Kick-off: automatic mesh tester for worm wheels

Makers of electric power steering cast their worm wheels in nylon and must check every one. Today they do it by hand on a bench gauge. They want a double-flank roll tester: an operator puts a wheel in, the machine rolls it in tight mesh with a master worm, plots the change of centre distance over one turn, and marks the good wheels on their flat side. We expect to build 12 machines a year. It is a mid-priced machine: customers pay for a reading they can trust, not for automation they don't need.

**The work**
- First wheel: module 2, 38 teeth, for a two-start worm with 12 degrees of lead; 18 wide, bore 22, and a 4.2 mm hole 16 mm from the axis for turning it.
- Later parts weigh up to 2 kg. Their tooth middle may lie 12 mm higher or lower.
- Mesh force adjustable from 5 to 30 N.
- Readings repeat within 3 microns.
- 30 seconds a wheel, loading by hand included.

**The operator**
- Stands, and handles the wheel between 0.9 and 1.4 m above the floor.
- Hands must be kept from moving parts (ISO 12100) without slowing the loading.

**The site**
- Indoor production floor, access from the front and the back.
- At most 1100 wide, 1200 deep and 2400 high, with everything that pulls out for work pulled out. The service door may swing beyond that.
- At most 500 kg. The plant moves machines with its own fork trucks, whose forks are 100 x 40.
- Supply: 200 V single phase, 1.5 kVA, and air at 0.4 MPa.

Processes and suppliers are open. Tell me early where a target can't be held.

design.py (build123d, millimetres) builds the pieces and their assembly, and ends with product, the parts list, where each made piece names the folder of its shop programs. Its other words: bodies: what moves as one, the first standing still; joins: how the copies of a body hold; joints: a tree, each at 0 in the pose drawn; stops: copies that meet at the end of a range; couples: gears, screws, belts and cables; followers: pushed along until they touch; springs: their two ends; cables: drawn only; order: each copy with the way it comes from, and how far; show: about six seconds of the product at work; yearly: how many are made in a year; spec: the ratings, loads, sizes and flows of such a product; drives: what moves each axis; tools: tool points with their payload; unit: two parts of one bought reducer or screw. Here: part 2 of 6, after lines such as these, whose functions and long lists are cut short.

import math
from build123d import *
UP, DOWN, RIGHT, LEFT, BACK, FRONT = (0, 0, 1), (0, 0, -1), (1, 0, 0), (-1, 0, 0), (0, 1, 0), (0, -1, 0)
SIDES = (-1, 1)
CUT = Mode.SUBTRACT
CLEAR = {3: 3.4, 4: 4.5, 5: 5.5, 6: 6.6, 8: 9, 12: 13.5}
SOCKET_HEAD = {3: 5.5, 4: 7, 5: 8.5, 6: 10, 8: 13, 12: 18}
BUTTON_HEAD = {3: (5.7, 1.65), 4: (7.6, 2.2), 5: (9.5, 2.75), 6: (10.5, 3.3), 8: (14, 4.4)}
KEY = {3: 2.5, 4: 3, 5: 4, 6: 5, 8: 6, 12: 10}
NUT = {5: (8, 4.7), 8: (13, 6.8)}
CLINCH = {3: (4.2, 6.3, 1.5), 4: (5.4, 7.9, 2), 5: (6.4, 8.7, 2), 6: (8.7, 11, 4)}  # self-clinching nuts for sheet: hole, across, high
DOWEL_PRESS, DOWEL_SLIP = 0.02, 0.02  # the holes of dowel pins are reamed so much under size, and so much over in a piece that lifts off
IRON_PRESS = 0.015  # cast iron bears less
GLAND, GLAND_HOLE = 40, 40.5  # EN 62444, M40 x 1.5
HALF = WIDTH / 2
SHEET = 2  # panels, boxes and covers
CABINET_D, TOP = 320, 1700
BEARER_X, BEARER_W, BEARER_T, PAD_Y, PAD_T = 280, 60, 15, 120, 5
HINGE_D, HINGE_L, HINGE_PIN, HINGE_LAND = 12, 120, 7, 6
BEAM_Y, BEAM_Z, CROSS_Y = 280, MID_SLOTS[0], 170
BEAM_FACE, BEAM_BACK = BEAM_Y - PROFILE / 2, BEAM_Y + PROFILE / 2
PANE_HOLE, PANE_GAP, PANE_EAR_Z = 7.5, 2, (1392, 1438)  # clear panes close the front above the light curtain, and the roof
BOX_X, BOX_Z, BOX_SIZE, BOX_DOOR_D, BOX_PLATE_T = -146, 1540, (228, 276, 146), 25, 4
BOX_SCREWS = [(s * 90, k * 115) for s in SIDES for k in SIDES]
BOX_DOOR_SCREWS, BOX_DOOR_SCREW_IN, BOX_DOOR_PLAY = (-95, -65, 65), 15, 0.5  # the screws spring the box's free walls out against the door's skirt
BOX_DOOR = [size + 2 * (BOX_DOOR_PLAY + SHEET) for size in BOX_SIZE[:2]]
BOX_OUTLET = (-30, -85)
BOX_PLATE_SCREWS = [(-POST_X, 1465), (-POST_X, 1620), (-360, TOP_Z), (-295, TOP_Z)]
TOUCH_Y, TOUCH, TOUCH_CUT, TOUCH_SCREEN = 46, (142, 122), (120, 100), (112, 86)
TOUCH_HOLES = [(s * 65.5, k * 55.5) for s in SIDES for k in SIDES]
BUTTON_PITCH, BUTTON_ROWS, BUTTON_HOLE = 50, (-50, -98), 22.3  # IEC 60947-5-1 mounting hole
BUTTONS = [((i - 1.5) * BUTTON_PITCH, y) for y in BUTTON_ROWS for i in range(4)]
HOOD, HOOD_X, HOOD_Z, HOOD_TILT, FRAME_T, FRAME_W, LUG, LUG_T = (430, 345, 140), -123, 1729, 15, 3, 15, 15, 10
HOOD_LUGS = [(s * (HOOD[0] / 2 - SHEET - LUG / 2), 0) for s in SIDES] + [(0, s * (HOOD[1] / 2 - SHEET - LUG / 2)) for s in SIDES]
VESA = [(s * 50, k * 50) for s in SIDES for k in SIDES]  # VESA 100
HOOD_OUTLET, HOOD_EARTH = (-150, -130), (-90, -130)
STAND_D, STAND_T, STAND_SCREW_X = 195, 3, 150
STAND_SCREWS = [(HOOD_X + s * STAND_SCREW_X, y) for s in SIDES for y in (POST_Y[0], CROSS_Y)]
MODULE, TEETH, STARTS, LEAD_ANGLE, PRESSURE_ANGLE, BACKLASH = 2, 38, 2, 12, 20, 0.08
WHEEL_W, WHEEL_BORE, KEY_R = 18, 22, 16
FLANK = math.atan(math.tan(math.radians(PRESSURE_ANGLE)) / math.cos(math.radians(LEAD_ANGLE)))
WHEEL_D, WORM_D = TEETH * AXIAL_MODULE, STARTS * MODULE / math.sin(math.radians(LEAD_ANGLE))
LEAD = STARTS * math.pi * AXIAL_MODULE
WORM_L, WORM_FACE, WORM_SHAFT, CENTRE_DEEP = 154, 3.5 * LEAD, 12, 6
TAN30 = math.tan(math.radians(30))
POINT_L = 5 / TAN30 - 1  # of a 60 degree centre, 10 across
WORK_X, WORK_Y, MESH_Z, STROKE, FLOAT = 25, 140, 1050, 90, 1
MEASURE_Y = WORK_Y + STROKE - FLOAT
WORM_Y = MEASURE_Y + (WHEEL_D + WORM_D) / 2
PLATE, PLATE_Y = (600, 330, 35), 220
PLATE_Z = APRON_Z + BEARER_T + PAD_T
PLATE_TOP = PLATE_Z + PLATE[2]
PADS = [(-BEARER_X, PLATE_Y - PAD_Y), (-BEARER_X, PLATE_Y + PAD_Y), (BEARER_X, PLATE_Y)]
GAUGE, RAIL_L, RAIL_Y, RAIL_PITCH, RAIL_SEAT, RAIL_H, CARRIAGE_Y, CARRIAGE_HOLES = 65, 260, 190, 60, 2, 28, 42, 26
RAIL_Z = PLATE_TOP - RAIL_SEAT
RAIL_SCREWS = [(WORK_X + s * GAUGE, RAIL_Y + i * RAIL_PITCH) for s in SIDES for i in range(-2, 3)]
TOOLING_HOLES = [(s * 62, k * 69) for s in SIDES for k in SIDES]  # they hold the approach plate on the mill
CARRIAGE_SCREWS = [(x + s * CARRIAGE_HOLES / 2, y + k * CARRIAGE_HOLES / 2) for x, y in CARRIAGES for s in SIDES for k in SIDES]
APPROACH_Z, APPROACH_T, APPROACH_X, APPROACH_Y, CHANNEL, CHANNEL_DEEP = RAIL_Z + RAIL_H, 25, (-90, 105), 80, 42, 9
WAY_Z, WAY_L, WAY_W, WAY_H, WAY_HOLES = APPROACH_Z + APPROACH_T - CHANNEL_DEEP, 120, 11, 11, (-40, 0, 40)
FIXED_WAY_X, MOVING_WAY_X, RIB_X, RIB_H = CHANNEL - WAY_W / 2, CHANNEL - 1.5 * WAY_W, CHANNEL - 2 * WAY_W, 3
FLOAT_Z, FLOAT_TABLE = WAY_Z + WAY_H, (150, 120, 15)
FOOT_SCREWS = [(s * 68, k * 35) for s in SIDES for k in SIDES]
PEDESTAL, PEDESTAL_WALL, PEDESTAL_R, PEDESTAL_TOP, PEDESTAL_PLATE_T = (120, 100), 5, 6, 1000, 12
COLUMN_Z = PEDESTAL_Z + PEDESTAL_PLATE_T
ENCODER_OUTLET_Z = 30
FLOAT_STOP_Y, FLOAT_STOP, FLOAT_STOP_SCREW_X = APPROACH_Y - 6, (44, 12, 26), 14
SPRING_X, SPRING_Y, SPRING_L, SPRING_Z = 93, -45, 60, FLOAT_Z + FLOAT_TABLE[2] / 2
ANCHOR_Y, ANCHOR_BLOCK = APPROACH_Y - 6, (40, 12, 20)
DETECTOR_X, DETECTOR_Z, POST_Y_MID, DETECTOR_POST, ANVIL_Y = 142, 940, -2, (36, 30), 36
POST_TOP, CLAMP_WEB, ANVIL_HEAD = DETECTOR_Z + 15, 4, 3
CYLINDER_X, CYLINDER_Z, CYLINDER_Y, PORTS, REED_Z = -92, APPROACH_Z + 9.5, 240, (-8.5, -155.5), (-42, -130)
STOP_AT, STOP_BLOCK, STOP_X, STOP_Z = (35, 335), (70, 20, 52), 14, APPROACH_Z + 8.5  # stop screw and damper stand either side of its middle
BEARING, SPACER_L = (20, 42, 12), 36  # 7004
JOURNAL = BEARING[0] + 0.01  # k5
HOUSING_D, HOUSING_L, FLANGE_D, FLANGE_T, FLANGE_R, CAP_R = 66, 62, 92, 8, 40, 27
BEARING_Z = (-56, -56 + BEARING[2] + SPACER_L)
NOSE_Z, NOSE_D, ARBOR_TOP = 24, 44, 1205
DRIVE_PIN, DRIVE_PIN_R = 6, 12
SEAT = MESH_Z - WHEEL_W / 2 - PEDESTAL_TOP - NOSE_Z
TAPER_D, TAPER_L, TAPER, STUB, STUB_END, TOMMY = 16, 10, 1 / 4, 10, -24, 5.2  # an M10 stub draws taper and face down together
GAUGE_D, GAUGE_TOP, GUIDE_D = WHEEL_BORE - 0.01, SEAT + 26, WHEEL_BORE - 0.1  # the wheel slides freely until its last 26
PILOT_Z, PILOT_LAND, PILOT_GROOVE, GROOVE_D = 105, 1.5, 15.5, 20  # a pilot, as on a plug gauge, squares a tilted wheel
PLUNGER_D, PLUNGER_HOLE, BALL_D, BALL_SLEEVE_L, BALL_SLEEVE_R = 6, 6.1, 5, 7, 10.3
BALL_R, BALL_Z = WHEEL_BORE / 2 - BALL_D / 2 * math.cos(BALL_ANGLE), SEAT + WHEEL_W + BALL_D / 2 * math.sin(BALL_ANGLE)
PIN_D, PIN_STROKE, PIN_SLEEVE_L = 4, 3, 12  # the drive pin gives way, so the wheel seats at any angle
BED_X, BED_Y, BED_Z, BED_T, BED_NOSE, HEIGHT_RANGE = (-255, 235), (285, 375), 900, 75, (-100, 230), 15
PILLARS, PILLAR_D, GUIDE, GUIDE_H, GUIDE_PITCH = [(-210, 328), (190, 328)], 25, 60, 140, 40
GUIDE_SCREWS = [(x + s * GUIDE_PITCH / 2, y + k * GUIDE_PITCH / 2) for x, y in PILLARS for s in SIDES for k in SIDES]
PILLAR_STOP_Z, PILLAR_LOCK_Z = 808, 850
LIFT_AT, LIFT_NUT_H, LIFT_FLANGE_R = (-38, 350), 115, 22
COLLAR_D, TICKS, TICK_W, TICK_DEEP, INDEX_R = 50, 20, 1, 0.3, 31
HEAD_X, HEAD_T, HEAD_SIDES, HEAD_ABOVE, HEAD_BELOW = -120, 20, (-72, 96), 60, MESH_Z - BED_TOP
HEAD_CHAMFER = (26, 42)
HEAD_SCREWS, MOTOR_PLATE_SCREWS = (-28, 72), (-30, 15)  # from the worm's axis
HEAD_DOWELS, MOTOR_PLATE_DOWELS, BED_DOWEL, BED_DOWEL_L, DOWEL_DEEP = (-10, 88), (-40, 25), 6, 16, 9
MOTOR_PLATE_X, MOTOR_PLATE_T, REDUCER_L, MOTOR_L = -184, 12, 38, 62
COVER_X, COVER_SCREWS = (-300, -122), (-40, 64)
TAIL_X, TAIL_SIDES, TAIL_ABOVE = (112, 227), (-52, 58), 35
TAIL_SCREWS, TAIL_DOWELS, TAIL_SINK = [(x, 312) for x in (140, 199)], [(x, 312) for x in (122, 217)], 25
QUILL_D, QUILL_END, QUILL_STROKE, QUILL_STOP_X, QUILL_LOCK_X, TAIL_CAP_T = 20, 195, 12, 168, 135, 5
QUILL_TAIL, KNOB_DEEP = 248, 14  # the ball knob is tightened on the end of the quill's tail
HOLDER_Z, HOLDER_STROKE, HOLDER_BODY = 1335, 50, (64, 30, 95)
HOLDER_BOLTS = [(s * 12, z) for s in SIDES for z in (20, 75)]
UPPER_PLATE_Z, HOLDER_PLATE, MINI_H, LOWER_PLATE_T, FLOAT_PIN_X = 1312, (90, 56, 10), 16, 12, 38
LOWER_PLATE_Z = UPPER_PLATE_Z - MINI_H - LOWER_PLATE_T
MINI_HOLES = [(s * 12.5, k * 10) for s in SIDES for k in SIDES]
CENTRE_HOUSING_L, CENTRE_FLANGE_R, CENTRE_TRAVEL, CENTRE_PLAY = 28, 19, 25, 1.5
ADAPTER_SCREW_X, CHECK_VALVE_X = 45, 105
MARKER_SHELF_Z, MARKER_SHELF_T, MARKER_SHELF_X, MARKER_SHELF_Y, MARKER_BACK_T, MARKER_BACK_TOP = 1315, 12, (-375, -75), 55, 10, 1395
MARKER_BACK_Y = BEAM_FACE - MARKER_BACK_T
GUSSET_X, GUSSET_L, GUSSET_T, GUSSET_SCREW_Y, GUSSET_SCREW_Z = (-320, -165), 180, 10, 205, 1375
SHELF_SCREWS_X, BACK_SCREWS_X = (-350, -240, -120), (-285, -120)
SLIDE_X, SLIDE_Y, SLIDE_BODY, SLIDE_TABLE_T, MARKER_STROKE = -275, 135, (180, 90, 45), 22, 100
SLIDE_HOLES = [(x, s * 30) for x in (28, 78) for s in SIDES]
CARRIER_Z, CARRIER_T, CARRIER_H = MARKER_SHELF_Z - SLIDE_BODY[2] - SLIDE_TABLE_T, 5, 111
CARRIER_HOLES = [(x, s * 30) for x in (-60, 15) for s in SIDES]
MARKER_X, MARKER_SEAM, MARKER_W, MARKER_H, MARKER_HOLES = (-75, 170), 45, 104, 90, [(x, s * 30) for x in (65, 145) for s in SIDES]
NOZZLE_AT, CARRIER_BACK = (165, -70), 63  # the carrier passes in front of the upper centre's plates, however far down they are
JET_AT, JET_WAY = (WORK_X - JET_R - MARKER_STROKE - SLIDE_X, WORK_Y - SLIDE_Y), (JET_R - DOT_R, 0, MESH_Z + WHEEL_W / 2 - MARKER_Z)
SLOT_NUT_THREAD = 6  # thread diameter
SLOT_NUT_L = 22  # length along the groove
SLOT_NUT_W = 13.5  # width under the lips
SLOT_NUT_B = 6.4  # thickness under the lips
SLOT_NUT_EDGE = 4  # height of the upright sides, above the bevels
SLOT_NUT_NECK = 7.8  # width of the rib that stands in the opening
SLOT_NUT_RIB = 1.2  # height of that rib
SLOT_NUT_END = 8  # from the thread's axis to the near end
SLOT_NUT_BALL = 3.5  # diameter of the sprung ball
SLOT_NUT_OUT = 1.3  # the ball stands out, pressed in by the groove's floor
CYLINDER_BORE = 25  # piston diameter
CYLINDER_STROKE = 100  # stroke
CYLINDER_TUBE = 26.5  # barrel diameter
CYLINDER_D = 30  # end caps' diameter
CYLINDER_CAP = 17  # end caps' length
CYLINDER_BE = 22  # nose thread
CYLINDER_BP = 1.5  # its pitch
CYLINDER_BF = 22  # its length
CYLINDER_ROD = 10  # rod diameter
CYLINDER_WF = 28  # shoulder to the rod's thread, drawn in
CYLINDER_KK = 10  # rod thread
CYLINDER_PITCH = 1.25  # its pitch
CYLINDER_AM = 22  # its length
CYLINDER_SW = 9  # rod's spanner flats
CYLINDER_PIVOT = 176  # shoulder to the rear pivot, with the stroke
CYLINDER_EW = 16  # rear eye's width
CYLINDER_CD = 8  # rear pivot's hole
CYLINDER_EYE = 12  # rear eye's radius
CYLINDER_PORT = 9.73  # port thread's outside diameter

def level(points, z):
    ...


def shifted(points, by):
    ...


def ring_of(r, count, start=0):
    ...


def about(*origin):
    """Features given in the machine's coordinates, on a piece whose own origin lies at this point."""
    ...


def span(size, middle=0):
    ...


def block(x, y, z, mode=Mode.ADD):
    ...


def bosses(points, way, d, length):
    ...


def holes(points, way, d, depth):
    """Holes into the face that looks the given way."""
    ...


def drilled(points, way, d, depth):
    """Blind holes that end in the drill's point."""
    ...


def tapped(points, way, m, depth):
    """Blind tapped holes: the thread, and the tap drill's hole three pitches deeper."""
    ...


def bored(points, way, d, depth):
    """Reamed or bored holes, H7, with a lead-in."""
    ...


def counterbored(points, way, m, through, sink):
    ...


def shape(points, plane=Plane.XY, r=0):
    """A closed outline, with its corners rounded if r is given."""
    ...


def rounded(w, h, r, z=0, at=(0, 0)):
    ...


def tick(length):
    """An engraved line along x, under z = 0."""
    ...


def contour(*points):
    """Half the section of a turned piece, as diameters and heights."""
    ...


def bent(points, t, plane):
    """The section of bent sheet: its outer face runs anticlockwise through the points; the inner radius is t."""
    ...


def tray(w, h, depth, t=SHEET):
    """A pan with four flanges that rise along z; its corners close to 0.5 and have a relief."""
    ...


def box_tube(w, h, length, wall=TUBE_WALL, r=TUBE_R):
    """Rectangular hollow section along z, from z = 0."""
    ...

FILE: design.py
# ---- Operator box and monitor ----

def make_box_plate():
    (left, right), low, notch = span(BOX_SIZE[0], BOX_X), BOX_Z - BOX_SIZE[1] / 2, PANE_EAR_Z[1] + PANE_GAP
    outline = [(-HALF, notch), (left, notch), (left, low), (right, low), (right, TOP - 22), (-270, TOP - 22), (-270, TOP - 5), (-HALF, TOP - 5)]
    with BuildPart() as plate:
        extrude(shape(shifted(outline, (-BOX_X, -BOX_Z)), r=3), amount=BOX_PLATE_T, dir=UP)
        holes(level(BOX_SCREWS, BOX_PLATE_T), UP, 4, BOX_PLATE_T)
        holes([(*BOX_OUTLET, BOX_PLATE_T)], UP, GLAND_HOLE, BOX_PLATE_T)
        with about(BOX_X, BOX_Z, 0):
            holes(level(BOX_PLATE_SCREWS, BOX_PLATE_T), UP, CLEAR[6], BOX_PLATE_T)
    return plate.part


def make_operator_box():
    w, _, d = BOX_SIZE
    with BuildPart() as case:
        add(tray(*BOX_SIZE))
        holes(level(BOX_SCREWS, SHEET), UP, CLEAR[4], SHEET)
        holes([(*BOX_OUTLET, SHEET)], UP, GLAND_HOLE, SHEET)
        holes([(w / 2, y, d + 2 * SHEET - BOX_DOOR_SCREW_IN) for y in BOX_DOOR_SCREWS], RIGHT, CLINCH[4][0], w)
    return case.part


def make_operator_door():
    w, h = BOX_DOOR
    with BuildPart() as door:
        add(tray(w, h, BOX_DOOR_D))
        extrude(rounded(*TOUCH_CUT, 2, at=(0, TOUCH_Y)), amount=SHEET, mode=CUT)
        holes(level(shifted(TOUCH_HOLES, (0, TOUCH_Y)), SHEET), UP, CLEAR[3], SHEET)
        holes(level(BUTTONS, SHEET), UP, BUTTON_HOLE, SHEET)
        holes([(w / 2, y, BOX_DOOR_SCREW_IN) for y in BOX_DOOR_SCREWS], RIGHT, CLEAR[4], w)
    return door.part


def make_monitor_hood():
    with BuildPart() as hood:
        add(tray(HOOD[0], HOOD[1], HOOD[2] - FRAME_T))
        holes(level(VESA, SHEET), UP, CLEAR[4], SHEET)
        holes([(*HOOD_OUTLET, SHEET)], UP, GLAND_HOLE, SHEET)
        with Locations((0, 125)), GridLocations(90, 14, 3, 3):  # vents
            Box(80, 6, 3 * SHEET, mode=CUT)
    return hood.part


def make_hood_frame():
    with BuildPart() as frame:
        extrude(rounded(HOOD[0], HOOD[1], 3), amount=FRAME_T)
        extrude(rounded(HOOD[0] - 2 * FRAME_W, HOOD[1] - 2 * FRAME_W, 3), amount=FRAME_T, mode=CUT)
        holes(level(HOOD_LUGS, FRAME_T), UP, CLEAR[4], FRAME_T)
    return frame.part


def make_hood_stand():
    w, t, low, tilt = HOOD[0] / 2 - 3 * SHEET, STAND_T, HOOD_Z - TOP, math.radians(HOOD_TILT)
    heel, high = HOOD[2] * math.cos(tilt), low + HOOD[2] * math.sin(tilt)
    with BuildPart() as stand:
        extrude(bent([(-w, high), (-w, 0), (w, 0), (w, high)], t, Plane.XZ), amount=STAND_D - 3 * t, dir=BACK)
        extrude(bent([(0, 0), (STAND_D, 0), (STAND_D, high)], t, Plane.YZ), amount=w - 3 * t, both=True)
        for s in SIDES:
            block((s * w, s * (w - t)), (0, STAND_D), (3 * t, high))
        block(span(2 * (w - t) - 1), (STAND_D - t, STAND_D), (3 * t, high))
        extrude(shape([(0, low), (heel, high), (0, high)], Plane.YZ), amount=w, both=True, mode=CUT)
        with about(HOOD_X, 0, 0):
            holes(level(STAND_SCREWS, t), UP, CLINCH[6][0], t)
    return stand.part


# ---- Approach slide and float ----

def make_plate_pad():
    with BuildPart() as pad:
        revolve(contour((CLEAR[12], 0), (39, 0), (40, 0.5), (40, PAD_T - 0.5), (39, PAD_T), (CLEAR[12], PAD_T)), Axis.Z)
    return pad.part


def lift_nut_screws():
    return ring_of(LIFT_FLANGE_R, 2)


def foot_screws():
    return [(CYLINDER_X + s * 13, CYLINDER_Y - 25) for s in SIDES]


def stop_screws():
    return [(STOP_AT[0] + x, STOP_AT[1]) for x in (-28, 0, 28)]


def make_measuring_plate():
    length, width, t = PLATE
    with BuildPart() as plate:
        extrude(rounded(length, width, 10), amount=t)
        with about(0, PLATE_Y, PLATE_Z):
            for s in SIDES:  # rail seats, with a shoulder on the outer side
                block((WORK_X + s * (GAUGE + 7.5), WORK_X + s * (GAUGE - 12.5)), span(width, PLATE_Y), (RAIL_Z, PLATE_TOP), CUT)
            tapped(level(RAIL_SCREWS, RAIL_Z), UP, 4, 10)
            counterbored(level(PADS, PLATE_TOP), UP, 12, t, 13)
            holes(level(GUIDE_SCREWS, PLATE_TOP), UP, CLEAR[8], t)
            tapped(level(shifted(lift_nut_screws(), LIFT_AT), PLATE_TOP), UP, 5, 12)
            tapped(level(foot_screws() + stop_screws(), PLATE_TOP), UP, 6, 14)
    return plate.part


def float_stop_screws():
    return [(s * FLOAT_STOP_SCREW_X, k * FLOAT_STOP_Y) for s in SIDES for k in SIDES]


def anchor_screws():
    return [(SPRING_X + x, ANCHOR_Y) for x in (-22, -11)]


def post_screws():
    return [(DETECTOR_X + s * 9, POST_Y_MID) for s in SIDES]


def make_approach_plate():
    (x0, x1), y, t = APPROACH_X, APPROACH_Y, APPROACH_T
    lug, wing, floor = CYLINDER_X - WORK_X, DETECTOR_X + DETECTOR_POST[0] / 2 + 2, t - CHANNEL_DEEP
    wing_y = span(DETECTOR_POST[1] + 14, POST_Y_MID)
    outline = [(lug - 14, -y), (x1, -y), (x1, wing_y[0]), (wing, wing_y[0]), (wing, wing_y[1]), (x1, wing_y[1]), (x1, y), (x0, y), (x0, 20 - y), (lug - 14, 20 - y)]
    with BuildPart() as plate:
        extrude(shape(outline, r=7), amount=t, dir=UP)
        block(span(2 * CHANNEL), span(2 * y), (floor, t), CUT)
        counterbored(level(CARRIAGE_SCREWS, t), UP, 4, t, t - 8)
        holes(level(TOOLING_HOLES, t), UP, CLEAR[6], t)
        holes([(s * FIXED_WAY_X, k, floor) for s in SIDES for k in WAY_HOLES], UP, 4, floor)
        holes(level(float_stop_screws(), floor), UP, 5, floor)
        tapped(level(anchor_screws(), t), UP, 4, 12)
        counterbored(level(post_screws(), 0), DOWN, 6, t, 7)
        holes([(lug, -y, CYLINDER_Z - APPROACH_Z)], FRONT, 10, 20)  # M10 x 1.25, for the floating joint
        preload = [(x0, k, t - 4.5) for k in WAY_HOLES]  # one at each of the way's screws
        holes(preload, LEFT, 5, -x0 - CHANNEL)
        holes(preload, LEFT, CLEAR[5], -x0 - CHANNEL - 10)
    return plate.part


def make_cylinder_foot():
    high = CYLINDER_Z - PLATE_TOP
    with BuildPart() as foot:
        extrude(shape([(0, 0), (0, high + 20), (-10, high + 20), (-10, 10), (-35, 10), (-35, 0)], Plane.YZ), amount=22, both=True)
        holes([(0, 0, high)], BACK, 22.2, 10)  # ISO 6432 nose, M22 x 1.5
        with about(CYLINDER_X, CYLINDER_Y, 0):
            holes(level(foot_screws(), 10), UP, CLEAR[6], 10)
    return foot.part


def make_stop_block():
    w, d, h = STOP_BLOCK
    with BuildPart() as stop:
        block(span(w), span(d), (0, h))
        with about(*STOP_AT, 0):
            counterbored(level(stop_screws(), h), UP, 6, h, h - 20)
        holes([(-STOP_X, d / 2, STOP_Z - PLATE_TOP)], BACK, 8, d)
        holes([(STOP_X, d / 2, STOP_Z - PLATE_TOP)], BACK, 10, d)
    return stop.part


def make_float_stop():
    w, d, h = FLOAT_STOP
    with BuildPart() as stop:
        block(span(w), span(d), (0, h))
        holes([(s * FLOAT_STOP_SCREW_X, 0, h) for s in SIDES], UP, CLEAR[5], h)
        holes([(0, d / 2, SPRING_Z - WAY_Z)], BACK, 5, d)
    return stop.part


def make_float_table():
    w, d, t = FLOAT_TABLE
    with BuildPart() as table:
        extrude(rounded(w, d, 4), amount=t)
        block(span(2 * RIB_X), span(d), (-RIB_H, 0))  # the moving ways lie against its sides
        counterbored([(s * MOVING_WAY_X, y, t) for s in SIDES for y in WAY_HOLES], UP, 4, t, 5)
        holes([(-FIXED_WAY_X, y, t) for y in WAY_HOLES], UP, 4.5, t)  # for the key that tightens the left way, once it is preloaded
        holes(level(FOOT_SCREWS, t), UP, 6, t)
        tapped([(w / 2, SPRING_Y, t / 2)], RIGHT, 5, 12)
    return table.part


def make_float_spring():
    """0.65 N/mm: the anchor's nuts set the mesh force from 5 to 30 N, and it is drawn at 8 N."""
    with BuildPart() as spring:
        revolve(contour((9.6, 0), (12, 0), (12, SPRING_L), (9.6, SPRING_L)), Axis.Z)
    return spring.part


def make_anchor_block():
    w, d, h = ANCHOR_BLOCK
    with BuildPart() as anchor:
        block((10 - w, 10), span(d), (0, h))
        with about(SPRING_X, ANCHOR_Y, 0):
            holes(level(anchor_screws(), h), UP, CLEAR[4], h)
        holes([(0, d / 2, SPRING_Z - APPROACH_Z - APPROACH_T)], BACK, CLEAR[5], d)
    return anchor.part


def make_detector_post():
    (w, d), foot = DETECTOR_POST, APPROACH_Z + APPROACH_T
    bore, top = DETECTOR_Z - foot, POST_TOP - foot
    with BuildPart() as post:
        block(span(w), span(d), (0, top))
        bored([(0, d / 2, bore)], BACK, 8, d)  # 8 H7, the probe's clamp
        block((CLAMP_WEB - w / 2, w / 2), span(d), span(2, bore), CUT)
        tapped([(12, 0, top)], UP, 4, top - bore + 12)
        holes([(12, 0, top)], UP, CLEAR[4], top - bore)
        with about(DETECTOR_X, POST_Y_MID, 0):
            tapped(level(post_screws(), 0), DOWN, 6, 14)
    return post.part


def anvil_screws():
    return [(PEDESTAL[0] / 2, y, DETECTOR_Z) for y in (ANVIL_Y - 32, ANVIL_Y - 12)]


def make_anvil_arm():
    reach, seat = DETECTOR_X + 10 - PEDESTAL[0] / 2, 1 + ANVIL_HEAD
    with BuildPart() as arm:
        with BuildSketch(Plane.XY.offset(-12)) as plan:
            Polygon((0, -40), (10, -40), (10, seat), (reach, seat), (reach, 14), (0, 14), align=None)
            fillet(plan.vertices().sort_by_distance((10, seat, 0))[0], 6)
        extrude(amount=24)
        with about(PEDESTAL[0] / 2, ANVIL_Y, DETECTOR_Z):
            holes(shifted(anvil_screws(), (10, 0, 0)), RIGHT, CLEAR[5], 10)
            bored([(DETECTOR_X, ANVIL_Y + seat, DETECTOR_Z)], FRONT, 8, 14 - seat)
    return arm.part


def make_anvil():
    with BuildPart() as anvil:
        revolve(contour((0, 0), (11, 0), (12, 0.5), (12, ANVIL_HEAD), (7.95, ANVIL_HEAD), (7.95, 11.5), (7, 12), (0, 12)), Axis.Z)
    return anvil.part


def make_pedestal_foot():
    with BuildPart() as foot:
        extrude(rounded(FLOAT_TABLE[0], PEDESTAL[1] + 14, 4), amount=PEDESTAL_PLATE_T)
        holes(level(FOOT_SCREWS, PEDESTAL_PLATE_T), UP, CLEAR[6], PEDESTAL_PLATE_T)
    return foot.part


def make_pedestal_column():
    with BuildPart() as column:
        add(box_tube(*PEDESTAL, PEDESTAL_TOP - PEDESTAL_PLATE_T - COLUMN_Z, PEDESTAL_WALL, PEDESTAL_R))
        with about(0, 0, COLUMN_Z):
            holes(anvil_screws(), RIGHT, 5, PEDESTAL_WALL)
        holes([(0, PEDESTAL[1] / 2, ENCODER_OUTLET_Z)], BACK, 14, PEDESTAL_WALL)  # encoder lead
    return column.part


def make_pedestal_head():
    with BuildPart() as head:
        extrude(rounded(*PEDESTAL, PEDESTAL_R), amount=PEDESTAL_PLATE_T)
        bored([(0, 0, PEDESTAL_PLATE_T)], UP, HOUSING_D, PEDESTAL_PLATE_T)
        holes(level(ring_of(FLANGE_R, 4, 45), PEDESTAL_PLATE_T), UP, 5, PEDESTAL_PLATE_T)
    return head.part


# ---- Spindles ----

def make_spindle_housing():
    body, seat, low = HOUSING_D - 0.03, BEARING[1], -HOUSING_L
    with BuildPart() as housing:
        revolve(contour((37, low), (body - 2, low), (body, low + 1), (body, 0), (FLANGE_D, 0), (FLANGE_D, FLANGE_T - 0.5), (FLANGE_D - 1, FLANGE_T),
                        (seat + 1, FLANGE_T), (seat, FLANGE_T - 0.5), (seat, BEARING_Z[0]), (37, BEARING_Z[0])), Axis.Z)
        holes(level(ring_of(FLANGE_R, 4, 45), FLANGE_T), UP, CLEAR[5], FLANGE_T)
        tapped(level(ring_of(CAP_R, 4), FLANGE_T), UP, 4, 9)
        tapped(level(ring_of(CAP_R, 2, 45), low), DOWN, 3, 8)  # the encoder's tether
    return housing.part


def make_spindle_cap():
    spigot, low = BEARING[1] - 0.05, BEARING_Z[1] + BEARING[2] - FLANGE_T  # fitted to nip the outer rings by 0.02, and drawn just touching
    with BuildPart() as cap:
        revolve(contour((36, low), (spigot - 1, low), (spigot, low + 0.5), (spigot, 0), (64, 0), (64, 5.5), (63, 6), (33, 6), (33, low + 1.5)), Axis.Z)
        holes(level(ring_of(CAP_R, 4), 6), UP, CLEAR[4], 6)
    return cap.part


def spacer(bore, outside):
    with BuildPart() as ring:
        revolve(contour((bore, 0), (outside - 0.6, 0), (outside, 0.3), (outside, SPACER_L - 0.3), (outside - 0.6, SPACER_L), (bore, SPACER_L)), Axis.Z)
    return ring.part


def make_inner_spacer():
    return spacer(BEARING[0] + 0.1, 26)


def make_outer_spacer():
    return spacer(36, BEARING[1] - 0.1)


def make_work_spindle():
    d, low, high, deep = BEARING[0], BEARING_Z[0], BEARING_Z[1] + BEARING[2], TAPER_L + 1
    with BuildPart() as spindle:
        revolve(contour((0, -88), (7, -88), (8, -87.5), (8, low - 8), (d - 2, low - 8), (d, low - 7), (d, low + 1), (d - 1.6, low + 1), (d - 1.6, low + 3), (JOURNAL, low + 3), (JOURNAL, high),
                        (26, high), (26, high + 1), (32, high + 1), (32, 15), (NOSE_D, 15), (NOSE_D, NOSE_Z - 0.5), (NOSE_D - 1, NOSE_Z),
                        (TAPER_D, NOSE_Z), (TAPER_D - TAPER * deep, NOSE_Z - deep), (0, NOSE_Z - deep)), Axis.Z)  # M20 x 1 under the bearings
        tapped([(0, 0, NOSE_Z - deep)], UP, STUB, 16)
        drilled([(0, NOSE_D / 2, NOSE_Z - 4.5)], BACK, TOMMY, 9)  # for a 5 mm tommy bar
    return spindle.part


def make_arbor():
    top, land, neck = ARBOR_TOP - PEDESTAL_TOP - NOSE_Z, PILOT_Z - PILOT_LAND, -TAPER_L - 3
    shank = [(0, STUB_END + 2.5), (5 * TAN30, STUB_END), (STUB - 2, STUB_END), (STUB, STUB_END + 1), (STUB, neck), (7.5, neck), (7.5, -TAPER_L), (TAPER_D - TAPER * TAPER_L, -TAPER_L), (TAPER_D, 0)]
    journal = [(NOSE_D, 0), (NOSE_D, SEAT - 0.5), (NOSE_D - 1, SEAT), (GAUGE_D, SEAT), (GAUGE_D, GAUGE_TOP), (GUIDE_D, GAUGE_TOP + 3)]
    pilot = [(GUIDE_D, land - PILOT_GROOVE), (GROOVE_D, land - PILOT_GROOVE + 4), (GROOVE_D, land - 3), (GUIDE_D, land), (GUIDE_D, PILOT_Z)]
    stem = [(18, PILOT_Z + 10), (18, top - 8), (12, top), (2 * CENTRE_DEEP * TAN30, top), (2.5, top - CENTRE_DEEP + 1.25 / TAN30), (2.5, top - 8), (0, top - 8)]
    with BuildPart() as arbor:
        revolve(contour(*shank, *journal, *pilot, *stem), Axis.Z)
        drilled([(-KEY_R, 0, SEAT)], UP, PLUNGER_HOLE, PIN_SLEEVE_L)
        for x, y in ring_of(WHEEL_BORE / 2, 3):
            drilled([(x, y, BALL_Z)], (x, y, 0), PLUNGER_HOLE, WHEEL_BORE / 2 - BALL_SLEEVE_R + BALL_SLEEVE_L)
        drilled([(0, NOSE_D / 2, SEAT / 2)], BACK, TOMMY, 9)  # for a 5 mm tommy bar
    return arbor.part


def make_wheel():
    pitch_r, tip, root = WHEEL_D / 2, WHEEL_D / 2 + MODULE, WHEEL_D / 2 - 1.25 * MODULE
    base = pitch_r * math.cos(FLANK)
    involute = lambda a: math.tan(a) - a
    half = lambda r: math.pi / 2 / TEETH - BACKLASH / WHEEL_D + involute(FLANK) - involute(math.acos(min(base / r, 1)))
    at = lambda r, a: (r * math.cos(a), r * math.sin(a))
    radii, step = [root + (tip - root) * f for f in (0, 0.2, 0.45, 0.7, 1)], 2 * math.pi / TEETH
    twist = WHEEL_W * math.tan(math.radians(LEAD_ANGLE)) / pitch_r
    with BuildSketch() as section:
        with BuildLine():
            for a in (k * step - twist / 2 for k in range(TEETH)):
                Spline(*[at(r, a - half(r)) for r in radii])
                ThreePointArc(at(tip, a - half(tip)), at(tip, a), at(tip, a + half(tip)))
                Spline(*[at(r, a + half(r)) for r in radii])
                ThreePointArc(at(root, a + half(root)), at(root, a + step / 2), at(root, a + step - half(root)))
        make_face()
    with BuildPart() as wheel:
        add(Solid.extrude_linear_with_rotation(section.face(), (0, 0, 0), (0, 0, WHEEL_W), math.degrees(twist)))
        bored([(0, 0, 0)], DOWN, WHEEL_BORE, WHEEL_W)
        holes([(-KEY_R, 0, WHEEL_W)], UP, PIN_D + 0.2, WHEEL_W)
    return wheel.part


# ---- Worm head ----

def centre_cone(apex, way):
    """A 60 degree centre, 10 across, with its point taken off."""
    return [(0, apex - way), (2 * TAN30, apex - way), (10, apex - way * (1 + POINT_L))]


def make_worm_spindle():
    d, low, high = BEARING[0], BEARING_Z[0], BEARING_Z[1] + BEARING[2]
    apex = HEAD_X - HEAD_T - (WORK_X - WORM_L / 2 + CENTRE_DEEP)
    with BuildPart() as spindle:
        revolve(contour(*centre_cone(apex, -1), (10, -76), (33, -76), (34, -75.5), (34, -64), (26, -64), (26, low), (JOURNAL, low), (JOURNAL, high - 3), (d - 1.6, high - 3), (d - 1.6, high - 1),
                        (d, high - 1), (d, high + 7), (d - 2, high + 8), (8, high + 8), (8, 27.5), (7, 28), (0, 28)), Axis.Z)  # M20 x 1 behind the bearings
        bored([(DRIVE_PIN_R, 0, -76)], DOWN, DRIVE_PIN - DOWEL_PRESS, 9)
    return spindle.part


def make_master_worm():
    tip, root, end = WORM_D / 2 + MODULE, WORM_D / 2 - 1.25 * MODULE, WORM_L / 2
    half = lambda r: (LEAD / STARTS / 4 - (r - WORM_D / 2) * math.tan(FLANK)) * 2 * math.pi / LEAD
    at = lambda r, a: (r * math.cos(a), r * math.sin(a))
    radii, step = [root + (tip - root) * k / 6 for k in range(7)], 2 * math.pi / STARTS
    with BuildSketch() as section:
        with BuildLine():
            for a in (k * step for k in range(STARTS)):
                Spline(*[at(r, a - half(r)) for r in radii])
                ThreePointArc(at(tip, a - half(tip)), at(tip, a), at(tip, a + half(tip)))
                Spline(*[at(r, a + half(r)) for r in radii])
                ThreePointArc(at(root, a + half(root)), at(root, a + step / 2), at(root, a + step - half(root)))
        make_face()
    thread = Solid.extrude_linear_with_rotation(section.face(), (0, 0, 0), (0, 0, LEAD / STARTS), 360 / STARTS)
    journal = [(14, WORM_FACE / 2), (14, end - 25), (WORM_SHAFT, end - 24), (WORM_SHAFT, end - 0.5), (WORM_SHAFT - 1, end), (2 * CENTRE_DEEP * TAN30, end),
               (2.5, end - CENTRE_DEEP + 1.25 / TAN30), (2.5, end - 8), (0, end - 8), (0, WORM_FACE / 2)]
    with BuildPart() as worm:
        with Locations(*[(0, 0, k * LEAD / STARTS - WORM_FACE / 2) for k in range(round(WORM_FACE / LEAD * STARTS))]):
            add(thread)
        for s in SIDES:
            revolve(contour(*[(d, s * z) for d, z in journal]), Axis.Z)
    return worm.part


def make_drive_dog():
    with BuildPart() as dog:
        extrude(rounded(32, 20, 4, at=(3, 0)), amount=8)
        holes([(0, 0, 8)], UP, WORM_SHAFT + 0.1, 8)
        with BuildSketch():
            with Locations((19, 0)):
                SlotOverall(2 * (19 - DRIVE_PIN_R) + DRIVE_PIN + 0.6, DRIVE_PIN + 0.2)
        extrude(amount=8, mode=CUT)
        holes([(-13, 0, 4)], LEFT, 4, 13)
    return dog.part


def head_outline(back, top):
    """The section inside the headstock's cover, about the worm's axis."""
    front = HEAD_SIDES[0]
    return [(front + HEAD_CHAMFER[0], -HEAD_BELOW), (back, -HEAD_BELOW), (back, top), (front, top), (front, HEAD_CHAMFER[1] - HEAD_BELOW)]


def make_head_plate():
    with BuildPart() as plate:
        extrude(shape(head_outline(HEAD_SIDES[1], HEAD_ABOVE), r=3), amount=HEAD_T, dir=DOWN)
        bored([(0, 0, 0)], UP, HOUSING_D, HEAD_T)
        holes(level(ring_of(FLANGE_R, 4, 45), 0), UP, 5, HEAD_T)
        tapped([(u, -HEAD_BELOW, -HEAD_T / 2) for u in HEAD_SCREWS], FRONT, 8, 18)
        bored([(u, -HEAD_BELOW, -HEAD_T / 2) for u in HEAD_DOWELS], FRONT, BED_DOWEL + DOWEL_SLIP, DOWEL_DEEP)
        tapped([(u, HEAD_ABOVE, -HEAD_T / 2) for u in COVER_SCREWS], BACK, 4, 10)
    return plate.part


def make_motor_plate():
    with BuildPart() as plate:
        extrude(shape(head_outline(32, 30), r=3), amount=MOTOR_PLATE_T, dir=DOWN)
        bored([(0, 0, 0)], UP, 26, MOTOR_PLATE_T)
        counterbored(level(ring_of(23, 4, 45), 0), UP, 4, MOTOR_PLATE_T, 4.5)
        tapped([(u, -HEAD_BELOW, -MOTOR_PLATE_T / 2) for u in MOTOR_PLATE_SCREWS], FRONT, 6, 14)
        bored([(u, -HEAD_BELOW, -MOTOR_PLATE_T / 2) for u in MOTOR_PLATE_DOWELS], FRONT, BED_DOWEL + DOWEL_SLIP, DOWEL_DEEP)
        tapped([(HEAD_SIDES[0], 5, -MOTOR_PLATE_T / 2)], LEFT, 4, 10)
    return plate.part


def make_head_cover():
    front, back, top, length = HEAD_SIDES[0] - SHEET, HEAD_SIDES[1] + SHEET + 0.5, HEAD_ABOVE + SHEET, COVER_X[1] - COVER_X[0]
    knee = HEAD_CHAMFER[1] - HEAD_BELOW - 1
    run = [(back, 0.5 - HEAD_BELOW), (back, top), (front, top), (front, knee), (front + 0.95 * HEAD_CHAMFER[0], knee - 0.95 * HEAD_CHAMFER[1])]
    with BuildPart() as cover:
        extrude(bent(run, SHEET, Plane.XY), amount=length, dir=UP)
        with about(0, 0, COVER_X[0]):
            holes([(u, top, HEAD_X - HEAD_T / 2) for u in COVER_SCREWS], BACK, CLEAR[4], SHEET)
            holes([(front, 5, MOTOR_PLATE_X - MOTOR_PLATE_T / 2)], LEFT, CLEAR[4], SHEET)
        for i in range(4):  # vents
            block((front, front + SHEET), span(4, 8 * i - 16), (12, 82), CUT)
    return cover.part


def make_cover_end():
    with BuildPart() as end:
        extrude(shape(head_outline(HEAD_SIDES[1] + 0.5, HEAD_ABOVE), r=3), amount=SHEET, dir=UP)
    return end.part


def head_screws():
    return [(HEAD_X - HEAD_T / 2, WORM_Y + u) for u in HEAD_SCREWS]


def motor_plate_screws():
    return [(MOTOR_PLATE_X - MOTOR_PLATE_T / 2, WORM_Y + u) for u in MOTOR_PLATE_SCREWS]


def bed_dowels():
    """Two each set head plate, motor plate and tailstock on the worm's axis."""
    return [(HEAD_X - HEAD_T / 2, WORM_Y + u) for u in HEAD_DOWELS] + [(MOTOR_PLATE_X - MOTOR_PLATE_T / 2, WORM_Y + u) for u in MOTOR_PLATE_DOWELS] + TAIL_DOWELS

def make_worm_bed():
    (x0, x1), (y0, y1), (nose_x, nose_y) = BED_X, BED_Y, BED_NOSE
    with BuildPart() as bed:
        extrude(shape(shifted([(x0, nose_y), (nose_x, nose_y), (nose_x, y0), (x1, y0), (x1, y1), (x0, y1)], (0, -y1)), r=11), amount=BED_T, dir=UP)
        for x, y, w, d in ((52, 330, 130, 68), (-196, 272, 98, 64), (-90, 330, 50, 68)):  # pockets
            extrude(rounded(w, d, 11, at=(x, y - y1)), amount=50, mode=CUT)
        with about(0, y1, 0):
            bored(level(PILLARS, 0), DOWN, 20, 30)
            bored([(*LIFT_AT, BED_T)], UP, 16, BED_T)
            counterbored(level(head_screws(), 0), DOWN, 8, BED_T, 40)
            holes(level(motor_plate_screws(), BED_T), UP, CLEAR[6], BED_T)
            tapped(level(TAIL_SCREWS, BED_T), UP, 8, 18)
            bored(level(bed_dowels(), BED_T), UP, BED_DOWEL - IRON_PRESS, DOWEL_DEEP)
            with Locations(Location((LIFT_AT[0], LIFT_AT[1] - INDEX_R, BED_T), (0, 0, 90))):
                add(tick(10), mode=CUT)  # the collar's index
    return bed.part


def make_pillar():
    d, low = PILLAR_D - 0.03, -125
    neck = span(2 * HEIGHT_RANGE + 6, PILLAR_STOP_Z - BED_Z)
    with BuildPart() as pillar:
        revolve(contour((0, low), (d - 2, low), (d, low + 1), (d, neck[0]), (19, neck[0]), (19, neck[1]), (d, neck[1]), (d, 0), (20.04, 0), (20.04, 24), (19, 26), (0, 26)), Axis.Z)
    return pillar.part


def make_pillar_guide():
    with BuildPart() as guide:
        block(span(GUIDE), span(GUIDE), (0, GUIDE_H))
        bored([(0, 0, GUIDE_H)], UP, PILLAR_D, GUIDE_H)
        tapped([(s * GUIDE_PITCH / 2, k * GUIDE_PITCH / 2, 0) for s in SIDES for k in SIDES], DOWN, 8, 18)
        holes([(0, -GUIDE / 2, PILLAR_STOP_Z - PLATE_TOP)], FRONT, 6, GUIDE / 2)
        holes([(0, -GUIDE / 2, PILLAR_LOCK_Z - PLATE_TOP)], FRONT, 8, GUIDE / 2)
    return guide.part


def make_lift_screw():
    top = BED_T + 22
    with BuildPart() as screw:
        revolve(contour((0, -85), (13, -85), (16, -83.5), (16, -14), (13, -14), (13, -10), (28, -10), (28, 0), (15.96, 0), (15.96, top - 0.5), (15, top), (0, top)), Axis.Z)  # M16 under the shoulder
    return screw.part


def make_lift_nut():
    with BuildPart() as nut:
        revolve(contour((18, 0), (56, 0), (56, 8), (32, 8), (32, LIFT_NUT_H - 1), (30, LIFT_NUT_H), (16, LIFT_NUT_H), (16, LIFT_NUT_H - 30), (18, LIFT_NUT_H - 30.4)), Axis.Z)
        holes(level(lift_nut_screws(), 8), UP, CLEAR[5], 8)
    return nut.part


def make_lift_collar():
    with BuildPart() as collar:
        revolve(contour((16, 0), (COLLAR_D, 0), (COLLAR_D, 6), (38, 6), (38, 21), (36, 22), (16, 22)), Axis.Z)
        holes([(19, 0, 14)], RIGHT, 5, 19)
        for x, y in ring_of(19, 5)[1:]:  # for a 6 mm tommy bar
            holes([(x, y, 14)], (x, y, 0), 6.2, 12)
        with Locations((0, 0, 6)), PolarLocations(COLLAR_D / 2, TICKS):  # 0.1 mm of height each
            add(tick(6), mode=CUT)
    return collar.part


def make_tailstock():
    length, front = TAIL_X[1] - TAIL_X[0], TAIL_SIDES[0]
    with BuildPart() as stock:
        extrude(shape([(front, -HEAD_BELOW), (TAIL_SIDES[1], -HEAD_BELOW), (TAIL_SIDES[1], TAIL_ABOVE), (front, TAIL_ABOVE)], Plane.YZ), amount=length, dir=RIGHT)
        fillet(stock.edges().filter_by(Axis.X).group_by(Axis.Z)[-1], 3)
        bored([(0, 0, 0)], LEFT, QUILL_D, length)
        tapped([(length, s * 18, 0) for s in SIDES], RIGHT, 5, 12)
        with about(TAIL_X[0], 0, 0):
            holes([(QUILL_LOCK_X, 0, TAIL_ABOVE)], UP, 6, TAIL_ABOVE)
            holes([(QUILL_STOP_X, front, 0)], FRONT, 5, -front)
            holes([(QUILL_STOP_X, front, 0)], FRONT, CLEAR[5], 30)
            counterbored([(x, y - WORM_Y, TAIL_ABOVE) for x, y in TAIL_SCREWS], UP, 8, TAIL_ABOVE + HEAD_BELOW, TAIL_SINK)
            bored([(x, y - WORM_Y, -HEAD_BELOW) for x, y in TAIL_DOWELS], DOWN, BED_DOWEL + DOWEL_SLIP, DOWEL_DEEP)
    return stock.part


def make_tail_quill():
    d, apex, neck = QUILL_D - 0.02, WORK_X + WORM_L / 2 - CENTRE_DEEP, (QUILL_STOP_X - 2.5 - QUILL_STROKE, QUILL_STOP_X + 4.5)
    outline = [*centre_cone(apex, -1), (10, 108), (d - 2, 108), (d, 109), (d, neck[0]), (13, neck[0]), (13, neck[1]), (d, neck[1]), (d, QUILL_END - 0.5), (d - 1, QUILL_END),
               (10, QUILL_END), (10, QUILL_TAIL - 1), (8, QUILL_TAIL), (0, QUILL_TAIL)]  # M10 on the tail
    with BuildPart() as quill:
        revolve(contour(*[(a, x - QUILL_END) for a, x in outline]), Axis.Z)
    return quill.part


def make_quill_spring():
    length = TAIL_X[1] - QUILL_END
    with BuildPart() as spring:
        revolve(contour((13, 0), (16.2, 0), (16.2, length), (13, length)), Axis.Z)
    return spring.part


def make_tail_cap():
    with BuildPart() as cap:
        extrude(rounded(54, 30, 5), amount=TAIL_CAP_T)
        holes([(0, 0, TAIL_CAP_T)], UP, 10.5, TAIL_CAP_T)
        holes([(s * 18, 0, TAIL_CAP_T) for s in SIDES], UP, CLEAR[5], TAIL_CAP_T)
    return cap.part


# ---- Upper centre ----

def make_holder_adapter():
    t = BEAM_FACE - MEASURE_Y - HOLDER_BODY[1] / 2
    wide, slim = ADAPTER_SCREW_X + 10, HOLDER_BODY[0] / 2
    with BuildPart() as plate:
        extrude(shape([(-wide, -12), (wide, -12), (wide, 20), (slim, 20), (slim, HOLDER_BODY[2]), (-slim, HOLDER_BODY[2]), (-slim, 20), (-wide, 20)], r=5.5), amount=t, dir=UP)
        holes(level(HOLDER_BOLTS, t), UP, 5, t)
        counterbored([(s * ADAPTER_SCREW_X, BEAM_Z - HOLDER_Z, t) for s in SIDES], UP, 6, t, t - 10)
    return plate.part


def make_holder_upper_plate():
    w, d, t = HOLDER_PLATE
    with BuildPart() as plate:
        extrude(rounded(w, d, 3), amount=t)
        counterbored([(s * 13, 0, 0) for s in SIDES], DOWN, 5, t, 5.5)
        holes([(0, s * 20, t) for s in SIDES], UP, 3, t)
        bored([(s * FLOAT_PIN_X, 0, 0) for s in SIDES], DOWN, 6 - DOWEL_PRESS, t)
    return plate.part


def make_holder_lower_plate():
    t = LOWER_PLATE_T
    with BuildPart() as plate:
        extrude(rounded(*HOLDER_PLATE[:2], 3), amount=t)
        counterbored(level(MINI_HOLES, 0), DOWN, 3, t, 5)
        holes(level(ring_of(CENTRE_FLANGE_R, 4), t), UP, 3, t)
        holes([(s * FLOAT_PIN_X, 0, t) for s in SIDES], UP, 6 + 2 * CENTRE_PLAY, t)
    return plate.part


def make_centre_housing():
    low = -CENTRE_HOUSING_L
    with BuildPart() as housing:
        revolve(contour((12, 0), (46, 0), (46, -5), (30, -5), (30, -16), (21, low), (17, low), (16.03, low + 0.5), (16.03, low + 10), (12, low + 10)), Axis.Z)
        holes(level(ring_of(CENTRE_FLANGE_R, 4), 0), UP, CLEAR[3], 5)
    return housing.part


def make_upper_centre():
    apex = ARBOR_TOP - CENTRE_DEEP + CENTRE_TRAVEL - (LOWER_PLATE_Z - CENTRE_HOUSING_L)
    with BuildPart() as centre:
        revolve(contour(*centre_cone(apex, -1), (14, -12), (14, -1), (10.4, -1), (10.4, 0), (8.005, 0), (8.005, 11), (7, 12), (0, 12)), Axis.Z)  # k5 in two 688 bearings
    return centre.part


# ---- Marker ----

def make_marker_back():
    t = MARKER_BACK_T
    with BuildPart() as plate:
        block((MARKER_SHELF_X[0] - SLIDE_X, -95 - SLIDE_X), (0, MARKER_BACK_TOP - MARKER_SHELF_Z), (0, t))
        with about(SLIDE_X, MARKER_SHELF_Z, 0):
            holes([(x, BEAM_Z, t) for x in BACK_SCREWS_X], UP, CLEAR[6], t)
            counterbored([(x, MARKER_SHELF_Z + MARKER_SHELF_T / 2, 0) for x in SHELF_SCREWS_X] + [(x, GUSSET_SCREW_Z, 0) for x in GUSSET_X], DOWN, 5, t, 5.5)
    return plate.part


def make_marker_shelf():
    t = MARKER_SHELF_T
    with BuildPart() as shelf:
        with about(SLIDE_X, SLIDE_Y, 0):
            block(MARKER_SHELF_X, (MARKER_SHELF_Y, MARKER_BACK_Y), (0, t))
            tapped([(x, MARKER_BACK_Y, t / 2) for x in SHELF_SCREWS_X], BACK, 5, 14)
            counterbored([(x, GUSSET_SCREW_Y, 0) for x in GUSSET_X], DOWN, 5, t, 5.5)
        holes(level(SLIDE_HOLES, t), UP, CLEAR[6], t)
    return shelf.part


def make_marker_gusset():
    foot = MARKER_SHELF_Z + MARKER_SHELF_T
    high = MARKER_BACK_TOP - foot
    with BuildPart() as gusset:
        extrude(shape([(0, 0), (0, high), (-20, high), (-GUSSET_L, 5), (-GUSSET_L, 0)]), amount=GUSSET_T / 2, both=True)
        tapped([(0, GUSSET_SCREW_Z - foot, 0)], RIGHT, 5, 14)
        tapped([(GUSSET_SCREW_Y - MARKER_BACK_Y, 0, 0)], FRONT, 5, 14)
    return gusset.part


def make_marker_carrier():
    front, t, x0 = -MARKER_W / 2, CARRIER_T, -SLIDE_BODY[0] / 2 + 2
    with BuildPart() as carrier:
        extrude(bent([(front, -CARRIER_H), (CARRIER_BACK, -CARRIER_H), (CARRIER_BACK, 0), (front + 14, 0)], t, Plane.YZ.offset(x0)), amount=MARKER_X[1] + 8 - x0, dir=RIGHT)
        block((x0, MARKER_SEAM - 5), (front, CARRIER_BACK), (-CARRIER_H, -CARRIER_H + 25), CUT)
        holes(level(CARRIER_HOLES, 0), UP, CLEAR[5], t)
        holes(level(MARKER_HOLES, -CARRIER_H), DOWN, CLEAR[5], t)
        holes([(*JET_AT, -CARRIER_H)], DOWN, 11, t)
        holes([(NOZZLE_AT[0], CARRIER_BACK, NOZZLE_AT[1])], BACK, CLEAR[4], t)
    return carrier.part


def make_cable_bracket():
    with BuildPart() as plate:
        extrude(rounded(60, 130, 4, at=(-15, -67)), amount=5)
        holes([(y, -22, 5) for y in (-30, 0)], UP, CLEAR[5], 5)
        holes([(y, -118, 5) for y in (-28, -2)], UP, CLEAR[6], 5)  # for the cable's tie
    return plate.part


def make_fume_nozzle():  # the site's extraction hose, which pushes into it, is left out
    with BuildPart() as ring:
        revolve(contour((16, -8), (47, -8), (48, -7.5), (48, 7), (46, 8), (32, 8), (16, 0)), Axis.Z)
        block(span(30), (-24, -22), (-8, 8), CUT)
        tapped([(0, -22, -3)], FRONT, 4, 7)
    return ring.part


# ---- Bought parts ----

def hexagon(flats, z=0):
    with BuildSketch(Plane.XY.offset(z)) as sketch:
        RegularPolygon(flats / 2, 6, major_radius=False)
    return sketch.sketch


def turned_part(*points):
    with BuildPart() as part:
        revolve(contour(*points), Axis.Z)
    return part.part


def make_screw(standard):
    """ISO 4762 socket cap, ISO 7380 button head or ISO 4026 set screw."""
    kind, size = standard.split(" M")
    m, length = map(int, size.split("x"))
    shank, key = [(0, -length), (m - 0.8, -length), (m, 0.4 - length), (m, 0)], KEY[m]
    if kind == "ISO4762":
        d, top = SOCKET_HEAD[m], m
        head = [(d, 0), (d, 0.9 * m), (0.9 * d, m)]
    elif kind == "ISO7380":
        (d, top), key = BUTTON_HEAD[m], 0.8 * key
        head = [(d, 0), (d, 0.2 * top), (0.55 * d, top)]
    else:
        head, top, key = [], 0, m / 2
    with BuildPart() as screw:
        revolve(contour(*shank, *head, (0, top)), Axis.Z)
        extrude(hexagon(key, top), amount=-0.4 * m, mode=CUT)
    return screw.part


def make_nut(m, flats=None, high=None):
    flats, high = (flats, high) if flats else NUT[m]
    with BuildPart() as nut:
        extrude(hexagon(flats), amount=high)
        holes([(0, 0, high)], UP, m, high)
    return nut.part


def make_clinch_nut(m):
    shank, across, high = CLINCH[m]
    return turned_part((m, -0.9), (shank, -0.9), (shank, 0), (across, 0), (across, high), (m, high))


def make_dowel(d, length):
    return turned_part((0, 0), (0.8 * d, 0), (d, 0.1 * d), (d, length - 0.1 * d), (0.8 * d, length), (0, length))


def make_ring(bore, outside, width, inner=0, outer=0):
    """A ring on z = 0, with the edges of its bore or its outside broken."""
    with BuildPart() as ring:
        revolve(contour((bore, 0), (outside, 0), (outside, width), (bore, width)), Axis.Z)
        for d, size in ((bore, inner), (outside, outer)):
            if size:
                chamfer([e for e in ring.edges().filter_by(GeomType.CIRCLE) if abs(2 * e.radius - d) < 0.01], size)
    return ring.part


def hinge_barrel(side):
    """Half a barrel along z, with a land for the weld toward +x; side -1 is the lower half."""
    end = HINGE_L / 2
    with BuildPart() as barrel:
        revolve(contour(*[(d, side * z) for d, z in ((0, 0.5), (HINGE_D, 0.5), (HINGE_D, end - 4), (5, end), (0, end))]), Axis.Z)
        block((0, HINGE_D / 2), span(HINGE_LAND), (side * 0.5, side * (end - 4)))
    return barrel.part


def make_hinge_lower_half():
    with BuildPart() as half:
        add(hinge_barrel(-1))
        revolve(contour((0, -0.5), (HINGE_PIN, -0.5), (HINGE_PIN, 21), (HINGE_PIN - 2, 22), (0, 22)), Axis.Z)
    return half.part


def make_hinge_upper_half():
    with BuildPart() as half:
        add(hinge_barrel(1))
        holes([(0, 0, 0)], DOWN, HINGE_PIN + 0.2, 23)
    return half.part


def make_slot_nut_nut():
    low = SLOT_NUT_W / 2 - (SLOT_NUT_B - SLOT_NUT_EDGE)  # half the width of the underside, between 45 degree bevels
    with BuildPart() as nut:
        with BuildSketch(Plane.YZ.offset(-SLOT_NUT_END)):
            with BuildLine():
                Polyline((-SLOT_NUT_W / 2, 0), (-SLOT_NUT_W / 2, -SLOT_NUT_EDGE), (-low, -SLOT_NUT_B), (low, -SLOT_NUT_B), (SLOT_NUT_W / 2, -SLOT_NUT_EDGE), (SLOT_NUT_W / 2, 0),
                         (SLOT_NUT_NECK / 2, 0), (SLOT_NUT_NECK / 2, SLOT_NUT_RIB), (-SLOT_NUT_NECK / 2, SLOT_NUT_RIB), (-SLOT_NUT_NECK / 2, 0), close=True)
            make_face()
        extrude(amount=SLOT_NUT_L)
        with Locations((SLOT_NUT_L - SLOT_NUT_END - SLOT_NUT_BALL / 2 - 0.6, 0, SLOT_NUT_BALL / 2 - SLOT_NUT_B - SLOT_NUT_OUT)):
            Sphere(SLOT_NUT_BALL / 2)  # the sprung ball, which presses on the groove's floor
        Cylinder(SLOT_NUT_THREAD / 2, 4 * SLOT_NUT_B, mode=Mode.SUBTRACT)
    return nut.part


def make_cylinder_body():
    end = CYLINDER_EYE - CYLINDER_PIVOT  # rear cap's face
    with BuildPart() as body:
        with Locations((0, 0, -CYLINDER_CAP / 2), (0, 0, end + CYLINDER_CAP / 2)):
            Cylinder(CYLINDER_D / 2, CYLINDER_CAP)
        chamfer(body.edges(), 0.5)
        with Locations((0, 0, end / 2)):
            Cylinder(CYLINDER_TUBE / 2, -end - CYLINDER_CAP)
        with Locations((0, 0, -CYLINDER_CAP + 1), (0, 0, end + CYLINDER_CAP - 1)):
            Cylinder(CYLINDER_TUBE / 2 + 0.5, 4)  # barrel rolled into the caps
        with Locations((0, 0, CYLINDER_BF / 2)):
            Cylinder(CYLINDER_BE / 2, CYLINDER_BF)
        chamfer(body.edges().group_by(Axis.Z)[-1], CYLINDER_BP * 0.6)
        with Locations((0, 0, end - CYLINDER_EYE / 2)):
            Box(CYLINDER_EW, 2 * CYLINDER_EYE, CYLINDER_EYE)
        with Locations(Location((0, 0, -CYLINDER_PIVOT), (0, 90, 0))):
            Cylinder(CYLINDER_EYE, CYLINDER_EW)
            Cylinder(CYLINDER_CD / 2, 2 * CYLINDER_EW, mode=Mode.SUBTRACT)
        with Locations((0, 0, end / 2)):
            Cylinder(CYLINDER_BORE / 2, -end - 2 * CYLINDER_CAP, mode=Mode.SUBTRACT)
        with Locations((0, 0, CYLINDER_BF - CYLINDER_CAP)):
            Cylinder(CYLINDER_ROD / 2 + 0.1, 2 * CYLINDER_BF, mode=Mode.SUBTRACT)
        with Locations(Location((0, CYLINDER_D / 2, -CYLINDER_CAP / 2), (90, 0, 0)), Location((0, CYLINDER_D / 2, end + CYLINDER_CAP / 2), (90, 0, 0))):
            Cylinder(CYLINDER_PORT / 2, 10, mode=Mode.SUBTRACT)
    return body.part


def make_cylinder_rod():
    low = CYLINDER_EYE - CYLINDER_PIVOT + CYLINDER_CAP + 0.1
    with BuildPart() as rod:
        with Locations((0, 0, low)):
            Cylinder(CYLINDER_BORE / 2 - 0.1, -CYLINDER_CAP - CYLINDER_STROKE - low - 0.1, align=(Align.CENTER, Align.CENTER, Align.MIN))  # piston
            Cylinder(CYLINDER_ROD / 2, CYLINDER_WF - low, align=(Align.CENTER, Align.CENTER, Align.MIN))
        flat = CYLINDER_WF - CYLINDER_BF - 0.5
        with Locations((CYLINDER_SW, 0, CYLINDER_WF - flat / 2), (-CYLINDER_SW, 0, CYLINDER_WF - flat / 2)):
            Box(CYLINDER_SW, CYLINDER_ROD, flat, mode=Mode.SUBTRACT)  # spanner flats
        with Locations((0, 0, CYLINDER_WF + CYLINDER_AM / 2)):
            Cylinder(CYLINDER_KK / 2, CYLINDER_AM)
        chamfer(rod.edges().group_by(Axis.Z)[-1], CYLINDER_PITCH * 0.6)
    return rod.part


def make_speed_controller():
    """Elbow with a G1/8 stud, for 6 mm tube."""
    with BuildPart() as elbow:
        revolve(contour((0, -5), (CYLINDER_PORT, -5), (CYLINDER_PORT, 0), (14, 0), (14, 18), (6, 18), (6, 27), (0, 27)), Axis.Z)
        bosses([(0, 0, 11)], RIGHT, 11, 20)
    return elbow.part
